**Kick-off: walking puppy kit**

Toy shops and after-school clubs want a first robot that costs less than the programmable sets. We will make a motorised buildable pet robot kit. A child of eight or older puts together a four-legged puppy, which then walks by itself. Plan for 20,000 kits a year.

What it has to do:

- Walk on tables, wood and vinyl floors at 50 mm/s or more without falling over.
- Run on 3 V from standard household cells, with a rated input of 1 W. One set of cells should give eight hours of walking.
- Start and stop with one finger. No programming.
- Stay within 180 mm in every direction, standing or walking, with the ears set any way. Weigh no more than 280 g with cells.
- Let the child set the ears and tilt the head.
- Go together and come apart many times in a child's hands. No joint may need a push above 40 N. The pieces should also serve for animals and vehicles of the child's own.
- Survive a child holding a leg while it runs. Nothing may break or overheat, and it must walk on when let go.
- Meet EN 71 and EN 62115. The cells must be out of reach without a tool, and whatever fastens them in must not come loose from the toy.

It is used indoors and dry.

Works cost should be at most €12 a kit, packed, with tooling spread over three years.

We are an ordinary toy company, with our own moulding shop, assembly line and toolmaker. Nearby firms do electronics, turned and milled parts, die casting, wire and springs, sheet metal, rubber, wood, textiles, printing and packaging. Standard hardware comes from catalogues.

## Design

**How much drive a walking puppy needs**

I allow 255 g with cells, or 2.5 N. The hardest moment is a crank lifting the whole dog, so with a 12 mm crank I need at most 2.5 × 0.012 = 0.030 N m. I want about twice that at the rated load, because tired cells and stiff joints are normal in a toy.

The cells follow from the life and mass targets. Walking should take no more than 0.2 A. An AAA cell of about 1 Ah then lasts five hours, which is too short. Two C cells weigh some 130 g against 46 g for two AA, which would bring the dog to about 340 g. Two AA cells in series give 3 V and about ten hours.

**One grid for everything**

If the pieces are to build other animals, every hole must match every other. I choose a 12 mm grid. At 16 mm the dog would be over 200 mm tall when walking. At 10 mm, rivet heads of 9.1 mm would stand 0.9 mm apart, with no room for a lever between them. Plates are 5.9 mm thick and end 5.9 mm from the hole centres, so neighbours on the grid clear each other by 0.2 mm.

The joint is a push-in rivet in a 7 mm hole. Screws would be cheap, but a child would need a tool for 32 joints. The rivets are acetal, because their split ends flex at every use. Each barb is 0.4 mm high, and I estimate 30 N to push one in. Holes have a 2 mm recess in each face to hide flange and barb. The rear legs' pivots use a slimmer shank with 0.4 mm of end play and a hexagonal flange, so the child can tell them apart. The two crank pins are longer, and grey.

**Four legs from one crank**

Two motors could steer, but two 25 mm cans end to end in the block's 52.2 mm room leave 2 mm for gears, and the cost aim speaks against a second drive. With one motor, a second crankshaft at the hips would run straight through a cell. So each side is a crank-rocker. The front leg and a seven-hole bar are riveted into one rigid link on the crank pin, and the bar's rear end rocks the rear leg about its hip.

The lengths are crank 12, bar 60, rocker 24, and 55.3 mm from crank to hip. The crank turns right round because 12 + 60 is less than 24 + 55.3. A rocker of one pitch would jam, since 72 exceeds 67.3. The rear leg swings 66 degrees. Its foot is about 33 mm from the hip, so a step is 2 × 33 × sin 33° = 36 mm, and the two sides give about 70 mm a turn without slip. I count on 55.

**Gears slow enough not to trip**

Above about 72 rpm I expect the dog to pitch onto its nose; that is to be tested. A size 130 motor runs at 8,700 rpm free. Spur stages of 8:30, 10:30, 10:30 and 10:38 give 128.25 to 1, so at 3 V the crank never passes 68 rpm. At the motor's working point the crank gets 0.76 mN m × 128.25 × 0.6 = 0.058 N m. A plastic worm at about 30 % efficiency would give half that, just short of what walking needs.

The gears are module 0.5, in acetal and polyamide by turns; the three double ones run on two 2 mm steel pins. Motor and gears form one unit in their own inner case, which can be run before it is shut in.

A held leg would stall the motor and put about 0.22 N m on the crank, or 23 N on the output teeth. So the output gear sits on a hub with six 45-degree dogs, held by a spring. It slips at 0.077 N m, which is 8 N at the teeth, and the motor keeps turning at about 0.42 A. The crankshaft is a square steel bar of 2.5 mm. A disc with four pin holes can go on any way and still offers a hole half a turn from the other side's pin. The discs' hubs run directly in the side walls, and the corners of the shaft's ends are knurled to keep the discs on.

**The block round cells and gears**

The cells lie across the rear. Cell, spring and contacts need 53.7 mm, and with walls that makes 60 mm, or five pitches. Gearbox and two cells in line make 84 mm, and the height is 36 mm. A case parted at half height would cut through the middle row of sockets and the crank's bearings. So one half has the floor and left wall, the other the deck and right wall, with six screws across the corners.

The battery cover hooks in at the front and has one captive M2 screw in a brass insert. The contacts sit in T-slots whose lips keep a reversed cell off the plus contact.

The motor draws 1.05 A at the start and the latching switch is rated at 0.5 A, so the switch only works a MOSFET. A resettable fuse covers short circuits in the motor's leads. The button stands 2.5 mm out of the deck, its whole stroke. Four short leads join cells, board and motor, and none crosses a joint.

**Making 20,000**

At this volume the plastic pieces are injection moulded and self-coloured, which saves painting. Plates, case and brackets are ABS. A rubber firm nearby moulds the tyres. To hold tooling cost down, one 2 × 5 plate serves as four legs and two muzzle layers, and one angle bracket as two hips and two cheeks. Holes run with the mould's opening where they can; the case halves, brackets, nose, neck and rivets are among those that need slides. The three cell contacts are stamped from 0.3 mm steel and nickel plated.

**Who builds what**

The factory slides the contacts into the lower case, lowers in the finished gearbox, adds the board, plugs in the leads, and closes the case. The shaft goes through with one disc already on it, the other disc is pressed on, and a tyre is pulled over each. The child rivets on tail, hips and legs, then the neck, and builds the head in layers. The cover's rear lip leans in, so cells can be changed with tail and hips in place.

**Check against the brief**

- Speed: to be tested. I expect 60 rpm under load, and at 55 mm a turn that is 55 mm/s.
- Not falling: to be tested, also with fresh cells, which start a little above 3 V. On a very grippy floor, such as rubber, it may still pitch forward. The brief names no such floor, so I accept that rather than walk more slowly.
- 3 V and 1 W: met, 3 × 0.34 A = 1.0 W.
- Eight hours: to be tested; about ten by the current above.
- Size: met. It is 135 mm long, and 125 mm wide with the ears out. It stands 143 mm high with an ear upright, and about 155 mm when the lowest front foot lifts the nose.
- Mass: 255 g by estimate, to be weighed.
- One-finger start and stop: met by the latching button.
- Posing: the ears swing 138 degrees, met. The neck locks in 15-degree steps, and its rivet should come out first to tilt the head, which is less handy. With the tyres on the discs, the head tilts down by one step only, since the cheeks would meet them at the second; for more, the tyres come off.
- Push force and repeated use of the rivets: to be tested, 30 N expected.
- Other builds: met, with 49 open sockets on the block. For vehicles the discs serve as wheels. Their bare rims reach no lower than the block's underside, so each wears a rubber tyre of 43 mm, which stands out 3.5 mm and has a rib in the disc's groove. The tail, riveted on one hole lower, is the skid. It reaches 11.9 mm below the block, 66 mm behind the axle, so the floor comes up by (11.9 − 3.5) / 66 × 18 = 2.3 mm towards the block's front edge and leaves it 1.2 mm clear. A tyre that stood out 2 mm would let it scrape. The tyres cost a little more, and must come off where a plate is to go right beside a disc.
- Held leg: missed as yet, for want of a thermal switch; heat and wear of the slipping clutch are also to be tested. The clutch slips at 0.42 A, and a fuse with 0.35 A hold current could trip when a leg is held for long, so that the dog had to be switched off and on. The brief wants it to walk on. Dogs short of grease slip later and the motor then draws more, so the fuse must hold 1.5 × 0.42 = 0.63 A even in a warm case. I use one that holds 1.1 A, and about 0.7 A at 60 °C. It trips at 2.2 A, and fresh cells give some 5 A into a short circuit in the leads. Jammed gears draw at most the 1.05 A of the start, though, and won't trip it. Before release a self-resetting thermal switch must therefore be added on the motor's can, to cut the current when it gets too hot; its temperature, above what a held leg causes, and its place on the can have to be worked out and tested, and it adds cost. The model doesn't have it.
- Toy standards: a tool is needed for the cells and the screw stays in the cover; the full standards are to be tested.
- €12: not costed. One motor, no processor and shared moulds serve it; 26 moulded shapes work against it.

design.py (build123d, millimetres) builds the pieces and their assembly, and ends with product, the parts list, where each made piece names the folder of its shop programs. Its other words: bodies: what moves as one, the first standing still; joins: how the copies of a body hold; joints: a tree, each at 0 in the pose drawn; holds_by: the pair that keeps a setting, or hand, or load; flexible: thin and springy; loops: pins that close a linkage; couples: gears, screws, belts and cables; cables: drawn only; order: each copy with the way it comes from, and how far; show: about six seconds of the product at work; yearly: how many are made in a year; spec: the ratings, loads, sizes and flows of such a product; turn: leaves its place by turning; drives: what moves each axis; balances: it walks, flies, swims or balances. Part 1 of 2:

FILE: design.py
"""Sizes of the block count from the middle of its lower front edge: x across, y to the rear, z up.
Left and right are the dog's own, so its left is +x."""
import itertools
import math
from functools import cache

from build123d import *


# ---- The kit's plates
PITCH = 12
THICK = 5.9
EDGE = 5.9  # hole centre to the rim
EDGE_R = 0.4
HOLE = 7
RECESS_D = 9.2  # at its floor
RECESS = 2  # in each face; it hides a rivet's flange, its barb, or a neighbour's head
RECESS_DRAFT = 3
LAND = THICK - 2 * RECESS
SOCKET = RECESS + LAND  # from a face to where the barb catches
SMALL_HOLE = 4
SMALL_CHAMFER = 0.3
MARK_D, MARK_DEPTH, MARK_OFF = 2.6, 0.1, 3.4  # round flats between the holes, and how far they lie off the row
GATE_WELL_D, GATE_WELL = 2, 0.4  # sinks the gate's scar in a leg plate
DRAFT = 1
WALL_DRAFT = 0.5  # deep walls and cores
RUN = 0.3  # between links that pass each other
PRESS = 0.05
FIT = 0.1
PLAY = 0.2  # where the tolerances of several mouldings add up
LEAD_IN = 0.3

EYE_D = 13.6
BRACKET_CHAMFER = 2.5
HINGE_TEETH, HINGE_TOOTH = 24, 0.35  # low enough that the rivet's barbs stay on their ramps when the teeth jump
HINGE_GROOVE = 1.2  # width and depth
DISC_D = 36
DISC_GROOVE_W, DISC_GROOVE_DEPTH = 1.8, 1.1  # for a tyre
TYRE_D, TYRE_W = 43, 4.5  # keeps the block's front edge off the floor when the tail, one hole lower, is a vehicle's skid
DISC_FLOOR = 1.1  # under the shaft's hole and the pockets
DISC_POCKETS = ((3.8, 6.9, 45), (1.8, 5.4, 0))  # two rings of four core it out from behind: diameter, radius and angle

# ---- Rivets
HEAD_D, HEAD_H = 9.1, 1
NECK_H = 1.9  # the kit's lever goes in here
FLANGE_D, FLANGE_H = 9, 1  # in the recess
PIVOT_FLANGE_AF = 7.8  # a hexagonal flange tells a pivot rivet from one that holds
SHANK_TIGHT = HOLE + 0.04  # the split end springs against its hole
SHANK_RUNNING = HOLE - 0.2
BARB, BARB_RAMP, BARB_LAND = 0.4, 0.8, 0.1  # about 30 N to push in or lever out
BARB_PRELOAD = 0.3  # the barbs stay sprung this far up their ramps and draw the plates together
TIP_D, TIP_L = 6.6, 1.8
RIVET_BORE = 4.6
SLOT_W = 1.8
SLOT_L = 9

# ---- The block
WIDTH, LENGTH, HEIGHT = 60, 84, 36
CORNER, CORNER_R, SIDE_R = 4.5, 2, 1.5
ROWS = (6, 18, 30)
COLUMNS = tuple(range(6, LENGTH, PITCH))
ACROSS = (-PITCH, 0, PITCH)
DUMMY = 1.2  # a socket with no room behind it is only a dimple
DIMPLE_D, DIMPLE_Y, DIMPLE_Z = 2.5, (48, 72), (3, 33)
SEAM_X, SEAM_Z, SEAM_GROOVE = 22.5, 24, 0.3
CORNER_STEP_X, CORNER_STEP = 23.8, 0.1  # the corners stand back from the end faces
SCREW_D, SCREW_L, SCREW_POINT, PILOT, CLEARANCE = 2, 8, 1.6, 1.6, 2.2
PAN_D, PAN_H, PAN_CROWN = 3.8, 1.65, 0.7  # the screws' heads
CROSS_L, CROSS_W, CROSS_DEPTH = 2, 0.45, 1
PILOT_SPARE = 0.7  # under a screw's tip
SCREW_Y, SCREW_SEAT, SCREW_WELL = 2, 26, 4.8
NOTCH_W, NOTCH_L = 7.4, 4.2  # the three-cornered pockets between the screw wells
AXLE = (COLUMNS[1], ROWS[1])
BUTTON_Y = COLUMNS[5]
WALL = 1.8  # floor and deck
RIB = 1.2
ROOT_R = 0.5  # inside, at the foot of a wall
BOSS_D = 11  # behind a socket
POST_D = 4.2  # round a screw
PILASTER_X, PILASTER = 17, 4.4  # the end walls are thicker at the screws
ROOM_CORNER, ROOM_CHAMFER = 24, 3

# ---- Battery bay: two AA cells (IEC R6) lie across the block
CELL_D, CELL_L, CELL_NUB_D, CELL_NUB_H = 14.3, 50.3, 5.1, 1.2  # IEC R6
CELL_Y, CELL_Z = (55.6, 70.4), 8.9
CELL_PLUS = (-1, 1)  # the side that each cell's nub points to
BAY_R, BAY_X = 7.5, 27.5
BAY_END = {-1: 26.3, 1: 27.4}  # by side; on the right the bay has an end wall of its own, inside the upper case's
BAY_MID = sum(CELL_Y) / 2
BAY_FRONT = CELL_Y[0] - BAY_R - RIB
BAY_TOP = CELL_Z + BAY_R + RIB
BAY_REAR, BAY_WALL_REAR = LENGTH - 2, LENGTH - 3  # both run on into the rear wall
BAY_SHELF = 12.2  # the roof drops to here behind the cells, under the rear sockets
BAY_GUSSET = 1.8  # at 45 degrees, from the floor to the bay's front wall
COVER_T = 1.5
COVER_STEPS = ((22.3, COVER_T), (21, 3.5), (17, 3.5), (15, 6))  # the lip on the rear face
COVER_LEAN = (0.1, 0.7)
COVER_TAB_X, COVER_TAB_W, COVER_TAB_L = 12, 8, 1.5
COVER_GATE_W = COVER_TAB_W + 4 * FIT
COVER_SCREW_Y, COVER_SCREW_SEAT = 80.4, 1.4
CAPTIVE_HEAD_D, CAPTIVE_HEAD_H, CAPTIVE_WAIST_D, CAPTIVE_THREAD = 3.5, 1.3, 1.45, 3.2  # the cover's M2 screw
KEEPER_D, KEEPER_T = 1.7, 1.2  # a lip in the cover that the screw's thread can't be pulled through
INSERT_D, INSERT_L, INSERT_WALL = 3, 4, 1
STRIP_T, STRIP_W, STRIP_EDGE, STRIP_FOOT = 0.3, 10, 4.4, 6.7  # contacts; their edges run so far above and below the cell's axis
PIP_D, PIP_H = 3.5, 0.5  # meets a cell's nub, or centres a spring
TAG_W, TAG_R, TAG_SLOT, TAG_HOLE = 3, 0.3, 0.6, 1  # a tag goes up through the roof and is folded over
TAG_JOG, TAG_REACH = 1.5, 4.7  # how far from the wall it passes the roof, and ends when folded
GROOVE, LIP_T, LIP_GAP, LIP_Z = 0.5, 1, 8.2, 6  # lips hold each contact by both edges, and keep a reversed cell 0.6 off the pip
CELL_SPRING_D, CELL_SPRING_TOP_D, CELL_SPRING_WIRE, CELL_SPRING_FREE = 7.7, 3.9, 0.5, 6  # 2.9 N on a cell of 49.2, 4.3 N on one of 50.5
CELL_SPRING_L = sum(BAY_END.values()) - 2 * STRIP_T - PIP_H - CELL_L
SIGN_X, SIGN_Y, SIGN_L, SIGN_W, SIGN_DEPTH = 18, 5, 4, 1, 0.25  # plus and minus in the bay's roof

# ---- Motor 130, which lies across the block, and spur gears of 8:30, 10:30, 10:30 and 10:38
MOTOR_D, MOTOR_FLATS, MOTOR_L, MOTOR_CAP = 20.1, 15.1, 25, 5
MOTOR_BOSS_D, MOTOR_BOSS_H, MOTOR_SHAFT_D, MOTOR_SHAFT_L = 6.1, 1.6, 2, 9
MOTOR_TAG_X, MOTOR_TAG_L, MOTOR_TAG_W, MOTOR_TAG_T = 6.6, 3, 2, 0.4
MOTOR_RPM, MOTOR_TORQUE, MOTOR_OHMS = 6400, 0.00076, 2.85  # its working point, at 0.34 A; N m
MOTOR_X = 2.4  # its front face
MODULE, PRESSURE_ANGLE, SHIFT, BACKLASH, TOOTH_ROOT_R = 0.5, 20, 0.4, 0.05, 0.15  # backlash off each tooth
MOTOR_PINION, PINION, WHEEL, OUTPUT = 8, 10, 30, 38  # the crank stays under 72 rpm, above which the dog pitches onto its nose
RATIO = WHEEL**3 * OUTPUT / (MOTOR_PINION * PINION**3)
EFFICIENCY = 0.6
PINION_ADDENDUM, PINION_L, PINION_X = 0.6, 4, 4.3  # tips shortened
PINION_PRESS = 0.04  # on the motor's knurled shaft, whose knurl isn't drawn
FRONT_PIN_WAY, REAR_PIN_WAY, MOTOR_WAY = -34, 19, 76  # from the crank to the front pin, and from there on, above level
PIN_D, PIN_L, PIN_X = 2, 20, 3.1
PIN_SEAT, PIN_PRESS, PIN_BOSS_D = 2.5, 0.03, 3.8
FIRST_X, SECOND_X, THIRD_X, OUTPUT_X = (6, 8.2), (8.7, 11.1), (11.7, 14.5), (15.8, 21.1)  # the wheels' faces
SPIGOT_D, SPIGOT_L = 4, 1  # on the third gear
SHAFT_AF, SHAFT_R, SHAFT_POINT = 2.5, 0.3, 1  # a square, so a disc's four holes are in phase however it goes on
SHAFT_PRESS = 0.05  # in the discs; there the corners are knurled, which isn't drawn
HUB_JOURNAL, HUB_FLANGE_D = 4.6, 8.6  # a disc's hub reaches so far into the case
HUB_MOUTH = 4  # so much of its square hole has draft

# ---- Slip clutch: a spring presses the output gear onto six dogs of a hub that the shaft passes through
SLEEVE_D, SLEEVE_SEAT_D, SLEEVE_X = 6, 6.3, (2.7, 23.8)  # its journals, and where the gear sits
SLEEVE_GRIP = 6  # length of its fit on the shaft
CLUTCH_D, CLUTCH_T = 13.6, 1.3
DOGS, DOG_RADII, DOG_TOP, DOG_LIFT = 6, (4.3, 6.7), 0.6, 0.6  # flanks of 45 degrees
RING_D, RING_GROOVE_D, RING_T, RING_GAP, RING_X = 7.6, 5.3, 0.7, 4.7, 4.3  # crescent ring for a shaft of 6
SPRING_D, SPRING_WIRE, SPRING_COILS, SPRING_FREE = 7.6, 0.65, 4, 17.5
SPRING_L = OUTPUT_X[0] - RING_X - RING_T
SHEAR_MODULUS, GREASED = 79300, 0.15  # of the wire; friction of acetal on polyamide
SPRING_RATE = SHEAR_MODULUS * SPRING_WIRE**4 / (8 * (SPRING_D - SPRING_WIRE) ** 3 * SPRING_COILS)
SLIP_ARM = sum(DOG_RADII) / 2 * (1 + GREASED) / (1 - GREASED) + GREASED * (SPRING_D - SPRING_WIRE) / 2
SLIP_TORQUE = SPRING_RATE * (SPRING_FREE - SPRING_L + DOG_LIFT) * SLIP_ARM / 1000  # N m, either way round

# ---- Gear case
GEARBOX_Y, GEARBOX_Z = (6.2, BAY_FRONT - FIT), (WALL, 30.3)
GEARBOX_R, GEARBOX_TAB_R = 3.1, 6  # the larger corner clears the battery cover's tabs
SKIRT_X, WEB_X, PARTING_X, LID_X = -17.5, MOTOR_X + MOTOR_BOSS_H, 16.9, 23.9  # the skirt closes the sockets from behind
GEARBOX_SCREWS, GEARBOX_SEAT = ((9.3, 4.9), (36, 27.1)), 19.5
CRADLE_L, CRADLE_NOTCH_D = 14, 8  # it holds the motor by its flats; the notch passes the crank shaft
HOOK_Y, HOOK_W, HOOK, HOOK_L, HOOK_WINDOW = 32.6, 3.6, 0.7, 1.7, 3  # snaps behind the motor
SHIELD_Y = (23.3, GEARBOX_Y[1] - GEARBOX_R)
SLIT_W, SLIT_L, SLIT_DEPTH = 1.2, 5, 0.3
GUIDE_X, GUIDE_Y, GUIDE_T, GUIDE_H = (-6, 6), (24, 36), 1.4, 12  # ribs that place the gear case
KERB_L, KERB_H = 6, 3  # low ones at its skirt
HOLD_DOWNS = ((-6, 11), (-6, 36))  # pegs under the deck

# ---- Board, switch and plugs
BOARD_X, BOARD_Y, BOARD_Z, BOARD_T = (-21.5, 5.5), (47.5, 74.5), 19.6, 1.6
BOARD_TOP = BOARD_Z + BOARD_T
BOARD_SCREW, BOARD_PEG, BOARD_RIBS = (-10, BAY_MID), (-17, 71.5), (54.5, 71.5)
BOARD_SCREW_L, PEG_D = 6, 2
SWITCH_W, SWITCH_H, SWITCH_OUT, SWITCH_STEM, SWITCH_TRAVEL = 8.5, 8.2, 12.5, 3.3, 2.5
SWITCH_LID, SWITCH_FOOT, SWITCH_LATCHED = 0.7, 1, 1.5  # latched: how far the stem stays in
SWITCH_PIN, SWITCH_ROW, LEAD_HOLE, LEAD_W, LEAD_L = 2.5, 5, 0.9, 0.5, 3.4
BUTTON_D, BUTTON_SOCKET, BUTTON_BORE = 6.3, 1.7, 2.4  # it fits into the hole of a plate that lies on the deck
BUTTON_RIM_D, BUTTON_RIM_H = 8.2, 1.1  # under the deck
BUTTON_Z = BOARD_TOP + SWITCH_OUT - BUTTON_SOCKET
BUTTON_H = HEIGHT + SWITCH_TRAVEL - BUTTON_Z
JST_W, JST_D, JST_H, JST_MATED, JST_WALL = 5.9, 4.5, 6, 8, 0.5  # JST PH, two poles
JST_PITCH, JST_FLOOR = 2, 1.5
BATTERY_SOCKET, MOTOR_SOCKET = (-18, BAY_MID, 90), (-18, 50.5, 180)  # x, y and turn

# ---- Legs: a crank-rocker on each side
CRANK, COUPLER, ROCKER = PITCH, 5 * PITCH, 2 * PITCH
HIP = (LENGTH - PITCH, ROWS[0])
CRANK_ANGLE = -2  # of the left pin, from straight back; the right one is half a turn on
DISC_GAP = 0.5  # to the case; it keeps a raised front leg clear of the cheek
PIVOT_PLAY = (DISC_GAP + RUN) / 2  # on each side of a rear leg
DISC_X = WIDTH / 2 + DISC_GAP
SHAFT_L = 2 * (DISC_X + THICK - DISC_FLOOR)  # its ends bottom in the discs, which sets the crank's end play
HUB_FLANGE = DUMMY + DISC_GAP - RUN
FRONT_LEG_X = DISC_X + THICK + RUN
REAR_LEG_X = WIDTH / 2 + THICK + PIVOT_PLAY
BAR_X = FRONT_LEG_X + THICK

# ---- Head
NECK = (COLUMNS[0], HEIGHT + THICK)
HEAD_BACK = NECK[0] - THICK
CHIN, LIP, EYES, BROW = (NECK[1] + row * PITCH for row in range(4))  # heights of its rows of holes
EAR_RIGHT, EAR_LEFT = 23, -29  # the lower edge above level
EAR_RANGE = (-29.4, 109)  # between two rivet heads
NECK_RIVET_TURN = 70
HEAD_RIVETS = ((0, BROW, -15), (2 * PITCH, EYES, 40), (-2 * PITCH, EYES, -20))  # x, z and turn

LOW = (Align.CENTER, Align.CENTER, Align.MIN)
HIGH = (Align.CENTER, Align.CENTER, Align.MAX)


def slope(length, angle=WALL_DRAFT):
    return length * math.tan(math.radians(angle))


def polar(radius, angle):
    return Vector(radius * math.cos(math.radians(angle)), radius * math.sin(math.radians(angle)))


def heading(start, end):
    return math.degrees(math.atan2(end.Y - start.Y, end.X - start.X))


def knee(start, first, end, second):
    """Where a link `first` long from start meets one `second` long from end, to the left of start-end."""
    span = (end - start).length
    bend = math.degrees(math.acos((span**2 + first**2 - second**2) / (2 * span * first)))
    return start + polar(first, heading(start, end) + bend)


# The axes in the side view (y, z). The first and the third gear share the front pin.
OUTPUT_AT = Vector(AXLE)
FRONT_PIN = OUTPUT_AT + polar(MODULE * (PINION + OUTPUT) / 2, FRONT_PIN_WAY)
REAR_PIN = FRONT_PIN + polar(MODULE * (PINION + WHEEL) / 2, REAR_PIN_WAY)
MOTOR_AT = FRONT_PIN + polar(MODULE * (MOTOR_PINION + WHEEL) / 2, MOTOR_WAY)
# Where each compound gear's pinion ends along x
FIRST_END, SECOND_END, THIRD_END = THIRD_X[0] - FIT, THIRD_X[1] + RUN, OUTPUT_X[1] + RUN


# ======================================================================= shared features
def turned(*points):
    """The body of revolution about z of an outline of (radius, z)."""
    with BuildPart() as body:
        with BuildSketch(Plane.XZ):
            Polygon(*points, align=None)
        revolve(axis=Axis.Z)
    return body.part


def drafted(outline, plane, amount, angle=WALL_DRAFT, mode=Mode.ADD):
    """Extrudes an outline from a plane; it narrows on its way."""
    face = (plane * outline).face()
    return extrude(face, abs(amount), dir=plane.z_dir * math.copysign(1, amount), taper=angle, mode=mode)


def core(outline, plane, amount):
    """Cutter for a drafted room that is sunk from a level plane, rounded where its walls meet its floor."""
    with BuildPart() as cutter:
        drafted(outline, plane, amount)
        fillet(cutter.faces().sort_by(Axis.Z)[-1 if amount > 0 else 0].edges(), ROOT_R)
    return cutter.part


def about(middle, width):
    return middle - width / 2, middle + width / 2


def box_outline(xs, ys, radius=0):
    with BuildSketch() as outline:
        with Locations((sum(xs) / 2, sum(ys) / 2)):
            Rectangle(abs(xs[1] - xs[0]), abs(ys[1] - ys[0]))
        if radius:
            fillet(outline.vertices(), radius)
    return outline.sketch


def round_outline(at, diameter):
    with BuildSketch() as outline:
        with Locations(at):
            Circle(diameter / 2)
    return outline.sketch


@cache
def recess(depth=RECESS):
    """Cutter for the recess round a hole; the face is z = 0."""
    return turned((0, 0), (RECESS_D / 2 + slope(depth, RECESS_DRAFT), 0), (RECESS_D / 2, -depth), (0, -depth))


@cache
def socket(depth=RECESS):
    """Cutter for a hole in a wall whose back is open to the barb."""
    with BuildPart() as cutter:
        add(recess(depth))
        Cylinder(HOLE / 2, SOCKET + 0.2, align=HIGH)
    return cutter.part


@cache
def rivet_hole():
    """Cutter for the kit's hole in a plate that lies on z = 0."""
    with BuildPart() as cutter:
        Cylinder(HOLE / 2, THICK, align=LOW)
        with Locations(Pos(Z=THICK), Rot(X=180)):
            add(recess())
    return cutter.part


@cache
def small_hole():
    """Cutter for the small hole, which has draft from both faces."""
    r, c = SMALL_HOLE / 2 + slope(THICK / 2, DRAFT), SMALL_CHAMFER
    return turned((0, 0), (r + c, 0), (r, c), (SMALL_HOLE / 2, THICK / 2), (r, THICK - c), (r + c, THICK), (0, THICK))


def grid(columns, rows):
    return [((i - (columns - 1) / 2) * PITCH, (j - (rows - 1) / 2) * PITCH) for i in range(columns) for j in range(rows)]


def perforate(holes, small_holes=(), plane=Plane.XY):
    with Locations(*[plane * Pos(*at) for at in holes]):
        add(rivet_hole(), mode=Mode.SUBTRACT)
    if small_holes:
        with Locations(*[plane * Pos(*at) for at in small_holes]):
            add(small_hole(), mode=Mode.SUBTRACT)


def marks(places):
    with Locations(*[(x, y, THICK) for x, y in places]):
        Cylinder(MARK_D / 2, MARK_DEPTH, align=HIGH, mode=Mode.SUBTRACT)


def rim(holes):
    """A plate's outline: EDGE outside its outer holes."""
    with BuildSketch() as outline:
        if len(holes) == 2:
            with Locations((Vector(holes[0]) + Vector(holes[1])) / 2):
                SlotCenterToCenter(math.dist(*holes), 2 * EDGE, rotation=heading(*map(Vector, holes)))
        else:
            Polygon(*holes, align=None)
            offset(amount=EDGE)
    return outline.sketch


def slab(outline):
    """A plate's blank, with draft and rounded edges."""
    with BuildPart() as blank:
        drafted(outline, Plane.XY, THICK, DRAFT)
        fillet(blank.faces().filter_by(Plane.XY).edges(), EDGE_R)
    return blank.part


def plate(columns, rows):
    x, y = (columns - 1) * PITCH / 2, (rows - 1) * PITCH / 2
    corners = [(-x, -y), (x, -y), (x, y), (-x, y)] if rows > 1 else [(-x, 0), (x, 0)]
    with BuildPart() as part:
        add(slab(rim(corners)))
        perforate(grid(columns, rows), grid(columns - 1, rows - 1))
        if rows == 1:
            marks(itertools.product((PITCH / 2 - x, x - PITCH / 2), (-MARK_OFF, MARK_OFF)))
    return part.part


# ======================================================================= the kit's pieces
LEG_GATE = (-PITCH, 0)


def make_plate_2x5():
    with BuildPart() as leg:
        add(plate(5, 2))
        with Locations((*LEG_GATE, THICK)):
            Cylinder(GATE_WELL_D / 2, GATE_WELL, align=HIGH, mode=Mode.SUBTRACT)
    return leg.part


def make_plate_3x5():
    return plate(5, 3)


def make_bar_1x7():
    return plate(7, 1)


def make_bar_1x5():
    return plate(5, 1)


EAR_HOLES = [(i * PITCH, j * PITCH) for i in range(3) for j in range(3 - i)]
EAR_SMALL_HOLES = [((i + 0.5) * PITCH, (j + 0.5) * PITCH) for i in range(2) for j in range(2 - i)]


def make_ear():
    with BuildPart() as ear:
        add(slab(rim([(0, 0), (2 * PITCH, 0), (0, 2 * PITCH)])))
        perforate(EAR_HOLES, EAR_SMALL_HOLES)
        for along in (PITCH / 2, 1.5 * PITCH):
            marks([(along, -MARK_OFF), (-MARK_OFF, along)])
    return ear.part


def make_eye_ring():
    with BuildPart() as ring:
        with BuildSketch() as outline:
            Circle(EYE_D / 2)
            split(bisect_by=Plane.XZ.offset(EDGE), keep=Keep.BOTTOM)
        add(slab(outline.sketch))
        perforate([(0, 0)])
    return ring.part


# The bracket's legs stand on these planes, which meet in its inner corner
SHORT_LEG = Plane.XZ
LONG_LEG = Plane.YZ
SHORT_LEG_HOLES = [(x - PITCH, y) for x, y in grid(2, 2)]
LONG_LEG_HOLES = [(x + 1.5 * PITCH, y) for x, y in grid(2, 2)]
LONG_LEG_SMALL_HOLES = [(PITCH / 2, 0), (1.5 * PITCH, 0)]


def make_bracket():
    """Angle bracket, two rows wide. Its legs are mitred, since each has its draft along its own holes."""
    y, mitre = PITCH / 2, Plane(origin=(0, 0, 0), z_dir=(1, 1, 0))
    with BuildPart() as bracket:
        for plane, tip, root, keep in ((SHORT_LEG, -1.5 * PITCH, PITCH, Keep.BOTTOM), (LONG_LEG, 2 * PITCH, -PITCH, Keep.TOP)):
            start, end = sorted((tip, root))
            with BuildPart():
                add(plane * slab(rim([(start, -y), (end, -y), (end, y), (start, y)])))
                split(bisect_by=mitre, keep=keep)
        with Locations((THICK, -THICK)):
            Box(BRACKET_CHAMFER * math.sqrt(2), BRACKET_CHAMFER * math.sqrt(2), 2 * PITCH, rotation=(0, 0, 45), mode=Mode.SUBTRACT)
        perforate(SHORT_LEG_HOLES, plane=SHORT_LEG)
        perforate(LONG_LEG_HOLES, LONG_LEG_SMALL_HOLES, LONG_LEG)
        # pockets core the corner out
        with Locations(*[SHORT_LEG * Pos(PITCH / 2, row, THICK) for row in (-y, y)]):
            add(recess(), mode=Mode.SUBTRACT)
        for row in (-y, y):
            with BuildSketch() as pocket:
                with Locations((-PITCH / 2, row)):
                    SlotCenterToCenter(PITCH, RECESS_D + 2 * slope(RECESS, RECESS_DRAFT))
            drafted(pocket.sketch, LONG_LEG.offset(THICK), -RECESS, RECESS_DRAFT, Mode.SUBTRACT)
    return bracket.part


def make_nose():
    """Two holes in a bar, and a third in a lug across its end."""
    with BuildPart() as nose:
        add(slab(rim([(0, -PITCH), (0, 2 * PITCH)])))
        split(bisect_by=Plane.XZ, keep=Keep.BOTTOM)
        with BuildSketch(Plane.XZ):
            Circle(EDGE - slope(EDGE_R, DRAFT))
            split(bisect_by=Plane.XZ.offset(-EDGE_R), keep=Keep.TOP)
        extrude(amount=-THICK)
        perforate([(0, PITCH), (0, 2 * PITCH)])
        perforate([(0, 0)], plane=Plane.XZ.offset(-THICK))
        lean = slope(THICK)  # the lug's inner recess opens as a window in the front
        half = RECESS_D / 2 + slope(RECESS, RECESS_DRAFT) + lean
        drafted(box_outline((-half, half), (SOCKET - lean, THICK + lean)), Plane.XY.offset(THICK), -THICK, mode=Mode.SUBTRACT)
        marks([(-MARK_OFF, 1.5 * PITCH), (-MARK_OFF, SOCKET / 2), (MARK_OFF, SOCKET / 2)])
    return nose.part


def make_hinge():
    """Half of a toothed hinge about x. Two of them lock in steps of 15 degrees when a rivet joins them."""
    step = 360 / HINGE_TEETH
    with BuildPart() as hinge:
        add(Rot(Y=180) * slab(rim([(0, -PITCH), (0, 2 * PITCH)])))
        split(bisect_by=Plane.XZ, keep=Keep.BOTTOM)
        with Locations((HINGE_TOOTH / 2, 0, 0)):  # room for the other half's knuckle
            Box(PITCH, 2 * (EDGE + RUN), 2 * PITCH, align=(Align.MAX, Align.CENTER, Align.CENTER), mode=Mode.SUBTRACT)
        with BuildSketch(Plane.YZ.offset(-HINGE_TOOTH / 2)):
            Circle(EDGE)
        extrude(amount=THICK + HINGE_TOOTH / 2)
        with BuildSketch(Plane.YZ.offset((THICK - HINGE_GROOVE) / 2)):
            Circle(EDGE + 1)
            Circle(EDGE - HINGE_GROOVE, mode=Mode.SUBTRACT)
            split(bisect_by=Plane.YZ, keep=Keep.BOTTOM)
        extrude(amount=HINGE_GROOVE, mode=Mode.SUBTRACT)
        half = slope(EDGE, step / 2)
        with BuildSketch(*[Plane.XY.rotated((step * (k + 0.25), 0, 0)).offset(HOLE / 2) for k in range(HINGE_TEETH)]):
            Polygon((HINGE_TOOTH / 2, 0), (-HINGE_TOOTH, 1.5 * half), (-HINGE_TOOTH, -1.5 * half), align=None)
        extrude(amount=EDGE + RUN / 2 - HOLE / 2, mode=Mode.SUBTRACT)
        with Locations(Rot(Y=-90) * Pos(Z=HINGE_TOOTH)):
            add(recess(RECESS + HINGE_TOOTH), mode=Mode.SUBTRACT)
        perforate([(0, 0)], plane=Plane.YZ)
        perforate([(0, PITCH), (0, 2 * PITCH)], plane=Plane.XY.offset(-THICK))
    return hinge.part


DISC_HOLES = [(CRANK, 0), (0, CRANK), (-CRANK, 0), (0, -CRANK)]


def square(across_flats):
    return box_outline(about(0, across_flats), about(0, across_flats), SHAFT_R)


def flare(*sections):
    """Opens a square hole out through these sizes across flats, each at its z."""
    loft([Pos(Z=z) * square(across_flats) for across_flats, z in sections], ruled=True, mode=Mode.SUBTRACT)


def make_crank_disc():
    """The kit's pulley, with a hub that runs in the case's wall; z = 0 faces the block."""
    r, mid = DISC_D / 2, THICK / 2
    journal, start, seat = SHANK_RUNNING / 2, -HUB_FLANGE - HUB_JOURNAL, SHAFT_AF - SHAFT_PRESS
    with BuildPart() as disc:
        add(turned((0, 0), (r, 0), (r, mid - DISC_GROOVE_W / 2), (r - DISC_GROOVE_DEPTH, mid - DISC_GROOVE_W / 6),
                   (r - DISC_GROOVE_DEPTH, mid + DISC_GROOVE_W / 6), (r, mid + DISC_GROOVE_W / 2), (r, THICK), (0, THICK)))
        fillet(disc.edges().filter_by(GeomType.CIRCLE).group_by(SortBy.RADIUS)[-1], 1.5 * EDGE_R)
        perforate(DISC_HOLES, [polar(CRANK, 45 + 90 * k) for k in range(4)])
        add(turned((0, 0), (0, start), (journal - LEAD_IN, start), (journal, start + LEAD_IN), (journal, -HUB_FLANGE),
                   (HUB_FLANGE_D / 2, -HUB_FLANGE), (HUB_FLANGE_D / 2, 0)))
        extrude(Pos(Z=start) * square(seat), THICK - DISC_FLOOR - start, mode=Mode.SUBTRACT)
        flare((seat, start + HUB_MOUTH), (seat + 2 * slope(HUB_MOUTH), start + 2 * LEAD_IN), (seat + 2 * LEAD_IN, start))
        for (diameter, radius, angle), k in itertools.product(DISC_POCKETS, range(4)):
            drafted(round_outline(polar(radius, angle + 90 * k), diameter), Plane.XY, THICK - DISC_FLOOR, DRAFT, Mode.SUBTRACT)
    return disc.part


def make_tyre():
    """Drawn as it sits on a crank disc, with its rib in the groove; it is moulded 5 % smaller, to grip."""
    r, mid, half = DISC_D / 2, THICK / 2, TYRE_W / 2
    root, tip, foot = DISC_GROOVE_W / 2 - FIT, DISC_GROOVE_W / 6 - FIT, r - DISC_GROOVE_DEPTH + FIT
    return turned((r, mid - half), (TYRE_D / 2, mid - half), (TYRE_D / 2, mid + half), (r, mid + half),
                  (r, mid + root), (foot, mid + tip), (foot, mid - tip), (r, mid - root))


def rivet(layers, play, flats=False):
    """Snap rivet; z = 0 is the underside of its flange. With play it is a pivot, tight only in the last plate."""
    grip, top = layers * THICK - 2 * RECESS + play, FLANGE_H + NECK_H + HEAD_H
    tip, crest, tight = -grip - TIP_L, -grip - BARB_RAMP, SHANK_TIGHT / 2
    shank = [(SHANK_RUNNING / 2, 0), (SHANK_RUNNING / 2, LAND + 1 - grip), (tight, LAND + 0.2 - grip)] if play > 0 else [(tight, 0)]
    with BuildPart() as part:
        add(turned((0, top), (HEAD_D / 2 - 0.2, top - slope(HEAD_D / 2, DRAFT)), (HEAD_D / 2, top - 0.3), (HEAD_D / 2, top - HEAD_H),
                   (HOLE / 2, top - HEAD_H), (HOLE / 2, 0), (0, 0)))
        with BuildSketch():
            if flats:
                RegularPolygon(PIVOT_FLANGE_AF / 2, 6, major_radius=False)
            else:
                Circle(FLANGE_D / 2)
        extrude(amount=FLANGE_H)
        add(turned((0, 0), *shank, (tight, -grip), (TIP_D / 2 - FIT, tip), (0, tip)))
        # each barb is a crescent, the hole's own circle moved outward, so an arm closes by no more than the barb's height
        with GridLocations(2 * BARB, 1, 2, 1):
            add(turned((0, -grip), (HOLE / 2 - BARB, -grip), (HOLE / 2, crest), (HOLE / 2, crest - BARB_LAND), (TIP_D / 2 - BARB, tip), (0, tip)))
        add(turned((0, tip), (RIVET_BORE / 2, tip), (RIVET_BORE / 2 - slope(top - tip), top - RIB), (0, top - RIB)), mode=Mode.SUBTRACT)
        with Locations((0, 0, tip)):
            Box(SLOT_W, HEAD_D, SLOT_L, align=LOW, mode=Mode.SUBTRACT)
    return part.part


def make_rivet():
    return rivet(2, -BARB_PRELOAD)


def make_pivot_rivet():
    return rivet(2, PIVOT_PLAY, flats=True)


def make_crank_rivet():
    return rivet(3, RUN)


# ======================================================================= the block's case
def side_face(side, y, z, x=WIDTH / 2):
    return Location(Plane((side * x, y, z), x_dir=(0, 1, 0), z_dir=(side, 0, 0)))


def end_face(end, x, z):
    """A place on the front (end = -1) or the rear face."""
    return Location(Plane((x, LENGTH * (1 + end) / 2, z), x_dir=(1, 0, 0), z_dir=(0, end, 0)))


SCREW_YS = (SCREW_Y, LENGTH - SCREW_Y)
SCREW_ROWS = {1: ROWS[2:], -1: ROWS[:2]}  # by the side that the heads are on
SIDE_SOCKETS = [(y, z) for y in COLUMNS[1:4] for z in ROWS if (y, z) != AXLE] + [(y, ROWS[2]) for y in COLUMNS[4:6]]
SIDE_DUMMIES = [(y, z) for y in COLUMNS for z in ROWS if (y, z) not in (*SIDE_SOCKETS, AXLE)]  # at the screws and beside the cells
END_SOCKETS = {-1: [(x, z) for x in ACROSS for z in ROWS], 1: [(x, z) for x in ACROSS for z in ROWS[1:]]}
TOP_SOCKETS = [(x, y) for x in ACROSS for y in COLUMNS[1:6]]
ROOM_X = WIDTH / 2 - SOCKET


@cache
def block_outside():
    with BuildPart() as block:
        with BuildSketch() as plan:
            add(box_outline((-WIDTH / 2, WIDTH / 2), (0, LENGTH)))
            chamfer(plan.vertices(), CORNER)
            fillet(plan.vertices(), CORNER_R)
        extrude(amount=HEIGHT)
        extrude(Plane.XZ * box_outline((-WIDTH / 2, WIDTH / 2), (0, HEIGHT), SIDE_R), LENGTH, dir=(0, 1, 0), mode=Mode.INTERSECT)
    return block.part


def room_end(x):
    """From the middle of the rear wall round one corner to a side wall at x."""
    return [(PILASTER_X - 1, LENGTH - SOCKET), (PILASTER_X, LENGTH - PILASTER), (ROOM_CORNER, LENGTH - PILASTER), (x, LENGTH - PILASTER - ROOM_CHAMFER)]


def room_outline(grow=0.0):
    """The inside of the walls in plan, at their root. The right wall is thinner where it passes the bay."""
    front = [(x, LENGTH - y) for x, y in room_end(ROOM_X)]
    left = [*front, *reversed(room_end(ROOM_X))]
    right = [*room_end(BAY_X), (BAY_X, BAY_FRONT - FIT), (ROOM_X, BAY_FRONT - 1), *reversed(front)]
    with BuildSketch() as room:
        Polygon(*left, *[(-x, y) for x, y in right], align=None)
        if grow:
            offset(amount=grow, kind=Kind.INTERSECTION)
    return room.sketch


def room(mouth, root):
    """The room between the walls, from the height of its mouth to that of its root: outline, plane and depth."""
    return room_outline(slope(abs(root - mouth))), Plane.XY.offset(mouth), root - mouth


def seam_outline(side, grow=0.0):
    """What belongs to the half that has this side wall, seen from the front."""
    seam = [(-SEAM_X - slope(SEAM_Z), 0), (-SEAM_X, SEAM_Z), (SEAM_X, SEAM_Z), (SEAM_X + slope(HEIGHT - SEAM_Z), HEIGHT)]
    with BuildSketch(Plane.XZ) as outline:
        Polygon(*seam, (side * WIDTH, HEIGHT), (side * WIDTH, 0), align=None)
        if grow:
            offset(amount=grow, kind=Kind.INTERSECTION)
    return outline.sketch


def cover_lip_outline(grow=0.0):
    """The battery cover, seen from the rear."""
    steps = [(x + grow, z + grow) for x, z in ((BAY_X - PLAY, COVER_T), *COVER_STEPS)]
    half = [(steps[0][0], 0), *steps]
    with BuildSketch(Plane.XZ) as outline:
        Polygon(*half, *[(-x, z) for x, z in reversed(half)], align=None)
    return outline.sketch


def outer_features(side):
    """Sockets, screw wells and seams of the half that has this side wall."""
    with Locations(*[side_face(side, y, z) for y, z in SIDE_SOCKETS], *[end_face(end, *at) for end in (-1, 1) for at in END_SOCKETS[end]]):
        add(socket(), mode=Mode.SUBTRACT)
    with Locations(*[side_face(side, y, z) for y, z in SIDE_DUMMIES], *[end_face(1, x, ROWS[0]) for x in ACROSS]):
        add(recess(DUMMY), mode=Mode.SUBTRACT)
    with Locations(side_face(side, *AXLE)):  # the hub's bearing
        add(socket(DUMMY), mode=Mode.SUBTRACT)
    with Locations(*[side_face(side, y, z) for y in DIMPLE_Y for z in DIMPLE_Z]):
        Cylinder(DIMPLE_D / 2, DUMMY, align=HIGH, mode=Mode.SUBTRACT)
    well = WIDTH / 2 - SCREW_SEAT
    for y, inward in ((0, 1), (LENGTH, -1)):
        for z in ROWS:
            drafted(round_outline((y + inward * SCREW_Y, z), SCREW_WELL + 2 * slope(well, DRAFT)), Plane.YZ.offset(side * WIDTH / 2), -side * well, DRAFT, Mode.SUBTRACT)
        for z in (ROWS[0] + PITCH / 2, ROWS[1] + PITCH / 2):
            with BuildSketch() as notch:
                Polygon((y, z + inward * NOTCH_W / 2), (y, z - inward * NOTCH_W / 2), (y + inward * NOTCH_L, z), align=None)
            drafted(notch.sketch, Plane.YZ.offset(side * WIDTH / 2), -side * well, DRAFT, Mode.SUBTRACT)
    with Locations(*[side_face(side, y, z, SCREW_SEAT) for y in SCREW_YS for z in SCREW_ROWS[side]]):
        Cylinder(CLEARANCE / 2, SCREW_SEAT - SEAM_X, align=HIGH, mode=Mode.SUBTRACT)
    with Locations(*[side_face(-side, y, z, SCREW_SEAT) for y in SCREW_YS for z in SCREW_ROWS[-side]]):
        Cylinder(PILOT / 2, SCREW_L + PILOT_SPARE, align=HIGH, mode=Mode.SUBTRACT)
    for y in (0, LENGTH - SEAM_GROOVE):  # a fine groove hides the seam's mismatch
        extrude(Pos(Y=y) * seam_outline(-side, SEAM_GROOVE / 2), SEAM_GROOVE, dir=(0, 1, 0), mode=Mode.SUBTRACT)
    for y in (0, LENGTH):
        extrude(box_outline((side * CORNER_STEP_X, side * WIDTH), about(y, 2 * CORNER_STEP)), HEIGHT, mode=Mode.SUBTRACT)
    # seat of the battery cover
    extrude(box_outline((-BAY_X, BAY_X), (BAY_FRONT, LENGTH)), COVER_T + FIT, mode=Mode.SUBTRACT)
    extrude(Pos(Y=LENGTH) * cover_lip_outline(FIT), PILASTER + 1, dir=(0, -1, 0), mode=Mode.SUBTRACT)


def bay_outline(wall):
    """The bay from the side: its inside, or with a wall round it."""
    r, shelf = BAY_R + wall, BAY_SHELF + wall
    front, top = CELL_Y[0] - r, CELL_Z + r
    lean = slope(top)
    foot = (CELL_Y[1] + math.sqrt(r**2 - (shelf - CELL_Z) ** 2), shelf)
    with BuildSketch(Plane.YZ) as outline:
        with BuildLine():
            Polyline(foot, (BAY_REAR, shelf), (BAY_REAR, 0), (front, 0), (front + lean, top), (CELL_Y[1], top))
            RadiusArc((CELL_Y[1], top), foot, r)
        make_face()
    return outline.sketch


def bay_plan(grow):
    """The inside of the bay's end walls and rear wall, under its roof."""
    wall = BAY_X - BAY_END[-1]
    right = [(BAY_END[-1], LENGTH - PILASTER - ROOM_CHAMFER - wall / 2), (ROOM_CORNER - wall / 2, LENGTH - PILASTER - 1),
             (SEAM_X - 1, LENGTH - PILASTER - 1), (SEAM_X - 2, LENGTH - PILASTER), *reversed(room_end(BAY_X)[:2])]
    with BuildSketch() as plan:
        Polygon((-BAY_END[-1], 0), (BAY_END[1], 0), *reversed(room_end(BAY_END[1])), *[(-x, y) for x, y in reversed(right)], align=None)
        offset(amount=grow, kind=Kind.INTERSECTION)
    return plan.sketch


def contact_lips(side):
    """A pad on one end wall of the bay, with a T-slot for each contact."""
    def depths(to):
        return side * (BAY_END[side] + RIB / 2), side * (BAY_END[side] - to)

    with BuildPart() as lips:
        drafted(box_outline(depths(GROOVE + LIP_T), (BAY_FRONT + RIB / 2, LENGTH - PILASTER - ROOM_CHAMFER + PLAY)), Plane.XY.offset(BAY_TOP), LIP_Z - BAY_TOP)
        chamfer(lips.edges().group_by(Axis.Z)[0].sort_by(Axis.X)[0 if side > 0 else -1], LIP_T - LEAD_IN)  # a cell rides up this
        for y, (depth, width) in itertools.product(CELL_Y, ((GROOVE, STRIP_W + 2 * PLAY), (2 * LIP_T, LIP_GAP))):
            drafted(box_outline((side * WIDTH, depths(depth)[1]), about(y, width)), Plane.XY.offset(LIP_Z), BAY_TOP - LIP_Z, mode=Mode.SUBTRACT)
        extrude(bay_outline(RIB / 2), WIDTH / 2, both=True, mode=Mode.INTERSECT)
    return lips.part


def make_lower_case():
    """Floor, left side, the lower rows of both ends, and the battery bay."""
    ceiling, sill = BAY_TOP - RIB, COVER_STEPS[-1][1] + FIT
    with BuildPart() as case:
        add(block_outside())
        add(core(*room(HEIGHT, WALL)), mode=Mode.SUBTRACT)
        extrude(seam_outline(1), LENGTH, dir=(0, 1, 0), mode=Mode.INTERSECT)
        with BuildSketch():  # ahead of the bay, the floor runs on between the other half's walls
            add(room_outline(2 * FIT))
            split(bisect_by=Plane.XZ.offset(-BAY_FRONT), keep=Keep.TOP)
        extrude(amount=WALL)
        with BuildPart():
            extrude(bay_outline(RIB), WIDTH / 2, both=True)
            with BuildSketch(Plane.XY.offset(COVER_T)):
                add(room_outline())
                add(box_outline((-SEAM_X, BAY_X), (BAY_FRONT - 1, BAY_WALL_REAR)))
            extrude(amount=HEIGHT, mode=Mode.INTERSECT)
            with Locations((-BAY_X, BAY_MID, BAY_TOP)):  # lead-in for the upper case's wall
                Box(2 * LEAD_IN, LENGTH, 2 * LEAD_IN, rotation=(0, 45, 0), mode=Mode.SUBTRACT)
        with BuildPart(mode=Mode.SUBTRACT):
            extrude(bay_outline(0), WIDTH / 2, both=True)
            drafted(bay_plan(slope(ceiling)), Plane.XY, ceiling, mode=Mode.INTERSECT)
        with BuildPart():  # a gusset ties the floor to the bay above the cover's seat; it leaves room for the cover's tabs
            with BuildSketch(Plane.YZ.offset(-ROOM_X)):
                toe, in_wall = BAY_FRONT - BAY_GUSSET, BAY_FRONT + RIB / 2
                Polygon((toe, WALL), (toe, COVER_T), (in_wall, COVER_T), (in_wall, WALL + in_wall - toe), align=None)
            extrude(amount=ROOM_X + BAY_X)
            with Locations(*[(side * COVER_TAB_X, BAY_FRONT, WALL) for side in (-1, 1)]):
                Box(COVER_GATE_W, 4 * BAY_GUSSET, 4 * BAY_GUSSET, mode=Mode.SUBTRACT)
        # in the bay: the contacts' lips, the polarity signs, a rib between the cells, and the bosses of two screws
        for side in (-1, 1):
            add(contact_lips(side))
            for y, plus in zip(about(BAY_MID, 2 * SIGN_Y), CELL_PLUS):
                with Locations((side * SIGN_X, y, ceiling)):
                    for turn in (0, 90) if side == plus else (0,):
                        Box(SIGN_L, SIGN_W, SIGN_DEPTH, rotation=(0, 0, turn), align=LOW, mode=Mode.SUBTRACT)
        drafted(box_outline((-ROOM_CORNER, ROOM_CORNER), about(BAY_MID, RIB)), Plane.XY.offset(BAY_TOP), BAY_SHELF - BAY_TOP)
        drafted(round_outline(BOARD_SCREW, POST_D), Plane.XY.offset(BAY_TOP), -POST_D + 0.4)
        drafted(box_outline(about(0, 2 * INSERT_D), (COVER_SCREW_Y - INSERT_D / 2 - INSERT_WALL, BAY_WALL_REAR)), Plane.XY.offset(BAY_SHELF + RIB / 2), sill - BAY_SHELF - RIB / 2)
        # on the bay: the board's ribs, post and peg
        roof, rise = Plane.XY.offset(BAY_TOP - RIB / 2), BOARD_Z - BAY_TOP + RIB / 2
        for y in BOARD_RIBS:
            drafted(box_outline(BOARD_X, about(y, RIB)), roof, rise)
        for at in (BOARD_SCREW, BOARD_PEG):
            drafted(round_outline(at, POST_D), roof, rise)
        with Locations((*BOARD_PEG, BOARD_Z)):
            Cone(PEG_D / 2, PEG_D / 2 - FIT, BOARD_T + 0.4, align=LOW)
        # ribs that place the gear case
        floor = Plane.XY.offset(WALL)
        for y in GUIDE_Y:
            drafted(box_outline((LID_X + FIT, ROOM_X + 1), about(y, GUIDE_T)), floor, GUIDE_H)
            drafted(box_outline((SKIRT_X - FIT - RIB, SKIRT_X - FIT), about(y, KERB_L)), floor, KERB_H)
        for x in GUIDE_X:
            drafted(box_outline(about(x, GUIDE_T), (SOCKET - 1, GEARBOX_Y[0] - FIT)), floor, GUIDE_H)
        outer_features(1)
        with Locations(side_face(1, COLUMNS[4], ROWS[0], WIDTH / 2 - DUMMY)):  # a groove across this dimple
            Box(RECESS_D - RIB, SLIT_W, SLIT_DEPTH, align=HIGH, mode=Mode.SUBTRACT)
        with Locations(*[(side * (BAY_END[side] - TAG_JOG - STRIP_T / 2), y, BAY_TOP) for side in (-1, 1) for y in CELL_Y]):  # for the contacts' tags
            Box(TAG_SLOT, TAG_W + PLAY, 2 * RIB, align=HIGH, mode=Mode.SUBTRACT)
        with Locations(*[(side * COVER_TAB_X, BAY_FRONT, 0) for side in (-1, 1)]):  # gates for the cover's tabs
            Box(COVER_GATE_W, 2 * RIB, WALL + RIB + FIT + RUN, align=(Align.CENTER, Align.MIN, Align.MIN), mode=Mode.SUBTRACT)
        with Locations((0, COVER_SCREW_Y, sill)):
            Cylinder(INSERT_D / 2, INSERT_L + 1, align=LOW, mode=Mode.SUBTRACT)
        with Locations((*BOARD_SCREW, BOARD_TOP)):
            Cylinder(PILOT / 2, BOARD_SCREW_L + PILOT_SPARE, align=HIGH, mode=Mode.SUBTRACT)
    return case.part


def make_upper_case():
    """Deck, right side and the top row of both ends."""
    ceiling = Plane.XY.offset(HEIGHT - WALL)
    with BuildPart() as case:
        add(block_outside())
        add(core(*room(0, HEIGHT - WALL)), mode=Mode.SUBTRACT)
        extrude(seam_outline(-1), LENGTH, dir=(0, 1, 0), mode=Mode.INTERSECT)
        extrude(ceiling * room_outline(2 * FIT), WALL)  # the deck runs on between the other half's walls
        for at in TOP_SOCKETS:
            foot = BUTTON_Z + BUTTON_RIM_H + RUN if at == (0, BUTTON_Y) else HEIGHT - SOCKET
            drafted(round_outline(at, BOSS_D), ceiling, foot - (HEIGHT - WALL), DRAFT)
        # above the bay the wall is thick again, for two sockets
        drafted(box_outline((-BAY_X - 1, -ROOM_X), (COLUMNS[3], COLUMNS[5] + BOSS_D / 2)), ceiling, ROWS[2] - BOSS_D / 2 - (HEIGHT - WALL))
        with Locations(*[(*at, HEIGHT - WALL) for at in HOLD_DOWNS]):  # these hold the gear case down
            Cone(RIB - FIT, RIB, HEIGHT - WALL - GEARBOX_Z[1] + FIT, align=HIGH)
        with Locations(*[(*at, HEIGHT) for at in TOP_SOCKETS]):
            add(socket(), mode=Mode.SUBTRACT)
        outer_features(-1)
    return case.part

def make_battery_cover():
    lip_y, lip_h = LENGTH - SOCKET, COVER_STEPS[-1][1]
    with BuildPart() as cover:
        extrude(box_outline((PLAY - BAY_X, BAY_X - PLAY), (BAY_FRONT + FIT, LENGTH)), COVER_T)
        with BuildPart():
            extrude(Pos(Y=LENGTH) * cover_lip_outline(), SOCKET, dir=(0, -1, 0))
            drafted(box_outline((-WIDTH, WIDTH), (lip_y, LENGTH)), Plane.XY.offset(COVER_T), lip_h, mode=Mode.INTERSECT)
        add(block_outside(), mode=Mode.INTERSECT)
        with BuildSketch(Plane.YZ):
            Polygon((LENGTH, 0), (LENGTH, lip_h), (LENGTH - COVER_LEAN[1], lip_h), (LENGTH - COVER_LEAN[0], 0), align=None)
        extrude(amount=WIDTH / 2, both=True, mode=Mode.SUBTRACT)
        inside = Plane.XY.offset(COVER_T)
        drafted(box_outline((-ROOM_CORNER, ROOM_CORNER), about(BAY_MID, RIB)), inside, KERB_H)  # parts the cells
        drafted(round_outline((0, COVER_SCREW_Y), POST_D + 2), inside, COVER_SCREW_SEAT + KEEPER_T - COVER_T)
        drafted(round_outline((0, COVER_SCREW_Y), POST_D), inside, lip_h + FIT - COVER_T)
        with BuildSketch(*[Plane.YZ.offset(side * COVER_TAB_X) for side in (-1, 1)]):
            root, tip, low = BAY_FRONT + FIT, BAY_FRONT - COVER_TAB_L, WALL + FIT
            Polygon((root, COVER_T), (root + RIB, COVER_T), (root + RIB, low + RIB), (tip, low + RIB), (tip, low + 0.3), (tip + 0.5, low), (root, low), align=None)
        extrude(amount=COVER_TAB_W / 2, both=True)
        with Locations(*[end_face(1, x, ROWS[0]) for x in ACROSS]):
            add(recess(DUMMY), mode=Mode.SUBTRACT)
        with Locations(Pos(Y=COVER_SCREW_Y) * Rot(X=180)):
            CounterBoreHole(KEEPER_D / 2, CAPTIVE_HEAD_D / 2 + PLAY, COVER_SCREW_SEAT)
        with Locations((0, COVER_SCREW_Y, COVER_SCREW_SEAT + KEEPER_T)):  # the thread backs into this room until it is out of the insert
            Cone(CLEARANCE / 2, CLEARANCE / 2 + FIT, lip_h, align=LOW, mode=Mode.SUBTRACT)
    return cover.part


# ======================================================================= the gearbox
# The gear case and its cover are drawn in the side view: their x and y are the block's y and z, their z is its x.
def gearbox_outline(inset=0.0):
    with BuildSketch() as outline:
        add(box_outline((GEARBOX_Y[0] + inset, GEARBOX_Y[1] - inset), (GEARBOX_Z[0] + inset, GEARBOX_Z[1] - inset)))
        corners = outline.vertices().sort_by(Axis((0, 0, 0), (1, -1, 0)))
        fillet(corners[:-1], GEARBOX_R - inset)
        fillet(outline.vertices().sort_by(Axis((0, 0, 0), (1, -1, 0)))[-1], GEARBOX_TAB_R - inset)
    return outline.sketch


def can_outline(inset):
    with BuildSketch() as outline:
        Circle(MOTOR_D / 2 - inset)
        Rectangle(2 * MOTOR_D, MOTOR_FLATS - 2 * inset, mode=Mode.INTERSECT)
    return outline.sketch


def pin_bore(diameter, relief=0.0):
    """Cutter for a long bore: a straight seat up from z = 0, and draft from the seat to its mouth."""
    r = diameter / 2
    step = [(r + relief, PIN_SEAT + LEAD_IN)] if relief else []
    return turned((0, 0), (r, 0), (r, PIN_SEAT), *step, (r + relief + slope(PIN_L), PIN_L), (0, PIN_L))


HOOK_X = MOTOR_X - MOTOR_L - FIT
HOOK_Z = MOTOR_AT.Y - MOTOR_FLATS / 2


def motor_cradle():
    """A collar round the motor, and an arm under its lower flat whose hook snaps behind the brush cap."""
    back, gape = Plane.XY.offset(MOTOR_X), FIT / 2 + slope(CRADLE_L, DRAFT)
    under = HOOK_Z - gape - RIB
    with BuildPart() as cradle:
        drafted(Pos(MOTOR_AT) * can_outline(-2 * gape - RIB), back, -CRADLE_L, DRAFT)
        drafted(Pos(MOTOR_AT) * can_outline(-gape), back.offset(-CRADLE_L), CRADLE_L, DRAFT, Mode.SUBTRACT)
        drafted(round_outline(OUTPUT_AT, CRADLE_NOTCH_D), back.offset(-CRADLE_L), CRADLE_L, DRAFT, Mode.SUBTRACT)
        with BuildPart():
            drafted(box_outline(about(HOOK_Y, HOOK_W), (under, HOOK_Z + 2 * HOOK)), back, HOOK_X - HOOK_L - MOTOR_X)
            with BuildSketch(Plane.YZ.offset(HOOK_Y)):
                Polygon((under, MOTOR_X), (under, HOOK_X - HOOK_L), (HOOK_Z - RUN, HOOK_X - HOOK_L), (HOOK_Z + HOOK, HOOK_X - RUN), (HOOK_Z + HOOK, MOTOR_X), align=None)
            extrude(amount=HOOK_W, both=True, mode=Mode.INTERSECT)
    return cradle.part


def hook_window():
    """The opening in the web through which the hook is moulded."""
    low = HOOK_Z - FIT / 2 - slope(WEB_X - HOOK_X)
    return box_outline(about(HOOK_Y, HOOK_W + 2 * PLAY), (low, low + HOOK_WINDOW))


def make_gear_case():
    parting, web, back = (Plane.XY.offset(x) for x in (PARTING_X, WEB_X, MOTOR_X))
    with BuildPart() as case:
        drafted(gearbox_outline(), parting, SKIRT_X - PARTING_X)
        add(core(gearbox_outline(RIB), parting, WEB_X - PARTING_X), mode=Mode.SUBTRACT)
        add(core(gearbox_outline(RIB + 0.2), Plane.XY.offset(SKIRT_X), MOTOR_X - SKIRT_X), mode=Mode.SUBTRACT)
        add(motor_cradle())
        drafted(hook_window(), web, HOOK_X - WEB_X, mode=Mode.SUBTRACT)
        for at, start in ((FRONT_PIN, FIRST_X[0]), (REAR_PIN, SECOND_X[0])):
            drafted(round_outline(at, PIN_BOSS_D), web, start - FIT - WEB_X)
            with Locations((at.X, at.Y, PIN_X)):
                add(pin_bore(PIN_D - PIN_PRESS, relief=FIT), mode=Mode.SUBTRACT)
        for at, diameter in ((OUTPUT_AT, SLEEVE_D + PLAY), (MOTOR_AT, MOTOR_BOSS_D + FIT)):
            with Locations((at.X, at.Y, WEB_X)):
                Cylinder(diameter / 2, WEB_X - MOTOR_X, align=HIGH, mode=Mode.SUBTRACT)
        for at in GEARBOX_SCREWS:
            drafted(round_outline(at, POST_D + 2 * slope(PARTING_X - WEB_X, DRAFT)), web, PARTING_X - WEB_X, DRAFT)
            drafted(round_outline(at, CLEARANCE), back, GEARBOX_SEAT - SCREW_L - 2 - MOTOR_X, mode=Mode.SUBTRACT)  # cores the post out
            with Locations((*at, GEARBOX_SEAT)):
                Cylinder(PILOT / 2, SCREW_L + PILOT_SPARE, align=HIGH, mode=Mode.SUBTRACT)
            with Locations((*at, PARTING_X)):
                Cone(PILOT / 2, PILOT / 2 + LEAD_IN, LEAD_IN, align=HIGH, mode=Mode.SUBTRACT)
    return case.part


def make_gear_cover():
    parting, inside = Plane.XY.offset(PARTING_X), Plane.XY.offset(LID_X - RIB)
    with BuildPart() as cover:
        drafted(gearbox_outline(), parting, LID_X - PARTING_X)
        add(core(gearbox_outline(RIB), parting, LID_X - RIB - PARTING_X), mode=Mode.SUBTRACT)
        # a shield closes the top row of sockets from behind; under it the wall has its draft the other way
        drafted(box_outline(SHIELD_Y, (GEARBOX_Z[1] - 1.5 * FIT, HEIGHT)), parting, LID_X - RIB - PARTING_X, mode=Mode.SUBTRACT)
        extrude(inside * box_outline((SHIELD_Y[0] + FIT, SHIELD_Y[1] - FIT), (ROWS[2] - SLIT_L, HEIGHT - WALL - FIT), 1), RIB)
        for at in GEARBOX_SCREWS:
            drafted(round_outline(at, 2 * GEARBOX_R - 0.2), inside, PARTING_X - LID_X + RIB)
            drafted(round_outline(at, POST_D), Plane.XY.offset(LID_X), GEARBOX_SEAT - LID_X, mode=Mode.SUBTRACT)
        for at, mouth in ((FRONT_PIN, THIRD_END + FIT), (REAR_PIN, SECOND_END + PLAY)):
            drafted(round_outline(at, POST_D + 0.2), inside, mouth - LID_X + RIB)
            with Locations(Pos(at.X, at.Y, PIN_X + PIN_L + FIT) * Rot(X=180)):  # blind bores shut the pins in
                add(pin_bore(PIN_D + FIT), mode=Mode.SUBTRACT)
            with Locations((at.X, at.Y, mouth)):
                Cone(PIN_D / 2 + LEAD_IN, PIN_D / 2, LEAD_IN, align=LOW, mode=Mode.SUBTRACT)
        with Locations(*[(*at, LID_X) for at in GEARBOX_SCREWS]):
            Hole(CLEARANCE / 2)
        with Locations((*AXLE, LID_X)):
            Hole((SLEEVE_D + PLAY) / 2)
        with BuildSketch(inside):  # slits behind the fourth column of sockets
            for z, turn in zip(ROWS, (0, 90, 90)):
                with Locations((COLUMNS[3], z)):
                    Rectangle(SLIT_L, SLIT_W, rotation=turn)
        extrude(amount=RIB, mode=Mode.SUBTRACT)
    return cover.part


def half_tooth(teeth, shift, radius):
    """Half the angle, in degrees, that an involute tooth fills at this radius."""
    alpha, pitch = math.radians(PRESSURE_ANGLE), MODULE * teeth / 2
    there = math.acos(min(pitch * math.cos(alpha) / radius, 1))
    thickness = MODULE * (math.pi / 2 + 2 * shift * math.tan(alpha)) - BACKLASH
    return math.degrees(thickness / (2 * pitch) + math.tan(alpha) - alpha - math.tan(there) + there)


@cache
def gear_outline(teeth):
    """Involute teeth, the first on +x. Pinions are shifted out and wheels in, so centre distances stay plain."""
    shift, pitch = SHIFT if teeth <= PINION else -SHIFT, MODULE * teeth / 2
    base, root = pitch * math.cos(math.radians(PRESSURE_ANGLE)), pitch + MODULE * (shift - 1.25)
    tip = pitch + (PINION_ADDENDUM if teeth <= PINION else MODULE * (shift + 1))
    rise, fall = ([polar(r, way * half_tooth(teeth, shift, r)) for r in (root + TOOTH_ROOT_R, base, (base + tip) / 2, tip)] for way in (-1, 1))
    feet = [polar(root, way * (half_tooth(teeth, shift, root) + math.degrees(TOOTH_ROOT_R / root))) for way in (-1, 1)]
    with BuildLine() as tooth:
        for foot, flank, way in zip(feet, (rise, fall), (1, -1)):
            RadiusArc(foot, flank[0], way * TOOTH_ROOT_R)
            Line(*flank[:2])
            ThreePointArc(*flank[1:])
        Line(rise[-1], fall[-1])
        Line(feet[1], feet[0].rotate(Axis.Z, 360 / teeth))
    with BuildSketch() as outline:
        make_face([place * edge for place in PolarLocations(0, teeth).local_locations for edge in tooth.edges()])
    return outline.sketch


def teeth(count, start, end):
    extrude(Pos(Z=start) * gear_outline(count), end - start, dir=(0, 0, 1))


def make_pinion():
    with BuildPart() as pinion:
        teeth(MOTOR_PINION, 0, PINION_L)
        Hole((MOTOR_SHAFT_D - PINION_PRESS) / 2)
        Cone(MOTOR_SHAFT_D / 2 - PRESS + LEAD_IN, MOTOR_SHAFT_D / 2 - PRESS, LEAD_IN, align=LOW, mode=Mode.SUBTRACT)
    return pinion.part


def compound_gear(wheel, end):
    """z = 0 is the end of its pinion."""
    with BuildPart() as gear:
        teeth(PINION, 0, end - wheel[1])
        teeth(WHEEL, end - wheel[1], end - wheel[0])
        Hole((PIN_D + FIT) / 2)
    return gear.part


def make_first_gear():
    return compound_gear(FIRST_X, FIRST_END)


def make_second_gear():
    return compound_gear(SECOND_X, SECOND_END)


def make_third_gear():
    """Its long pinion, along which the output gear slides when the clutch slips, ends in a plain spigot."""
    with BuildPart() as gear:
        Cylinder(SPIGOT_D / 2, SPIGOT_L, align=LOW)
        Hole((PIN_D + FIT) / 2)
        add(Pos(Z=SPIGOT_L) * compound_gear(THIRD_X, THIRD_END - SPIGOT_L))
    return gear.part


def dogs(spare=0.0):
    """The clutch's dogs, which hang from the hub's flange into the gear's face at z = 0; with spare, their notches."""
    tip, root = DOG_TOP / 2, DOG_TOP / 2 + DOG_LIFT + FIT
    with BuildPart() as dog:
        with BuildSketch(Plane.YZ.offset(DOG_RADII[0] - 2 * spare)):
            Polygon((-root, FIT), (spare - tip, -DOG_LIFT - spare), (tip - spare, -DOG_LIFT - spare), (root, FIT), align=None)
        extrude(amount=DOG_RADII[1] - DOG_RADII[0] + 4 * spare)
    return [place * dog.part for place in PolarLocations(0, DOGS).local_locations]


def make_output_gear():
    """It runs free on the clutch hub; z = 0 is its notched face."""
    width, bore = OUTPUT_X[1] - OUTPUT_X[0], (SLEEVE_SEAT_D + FIT) / 2
    hub, rim_r, depth = bore + RIB, MODULE * OUTPUT / 2 - 2 * RIB, width - WALL
    with BuildPart() as gear:
        teeth(OUTPUT, -width, 0)
        Hole(bore)
        add(turned((hub, -width), (rim_r, -width), (rim_r - slope(depth, DRAFT), -WALL), (hub + slope(depth, DRAFT), -WALL)), mode=Mode.SUBTRACT)
        add(dogs(spare=FIT), mode=Mode.SUBTRACT)
    return gear.part
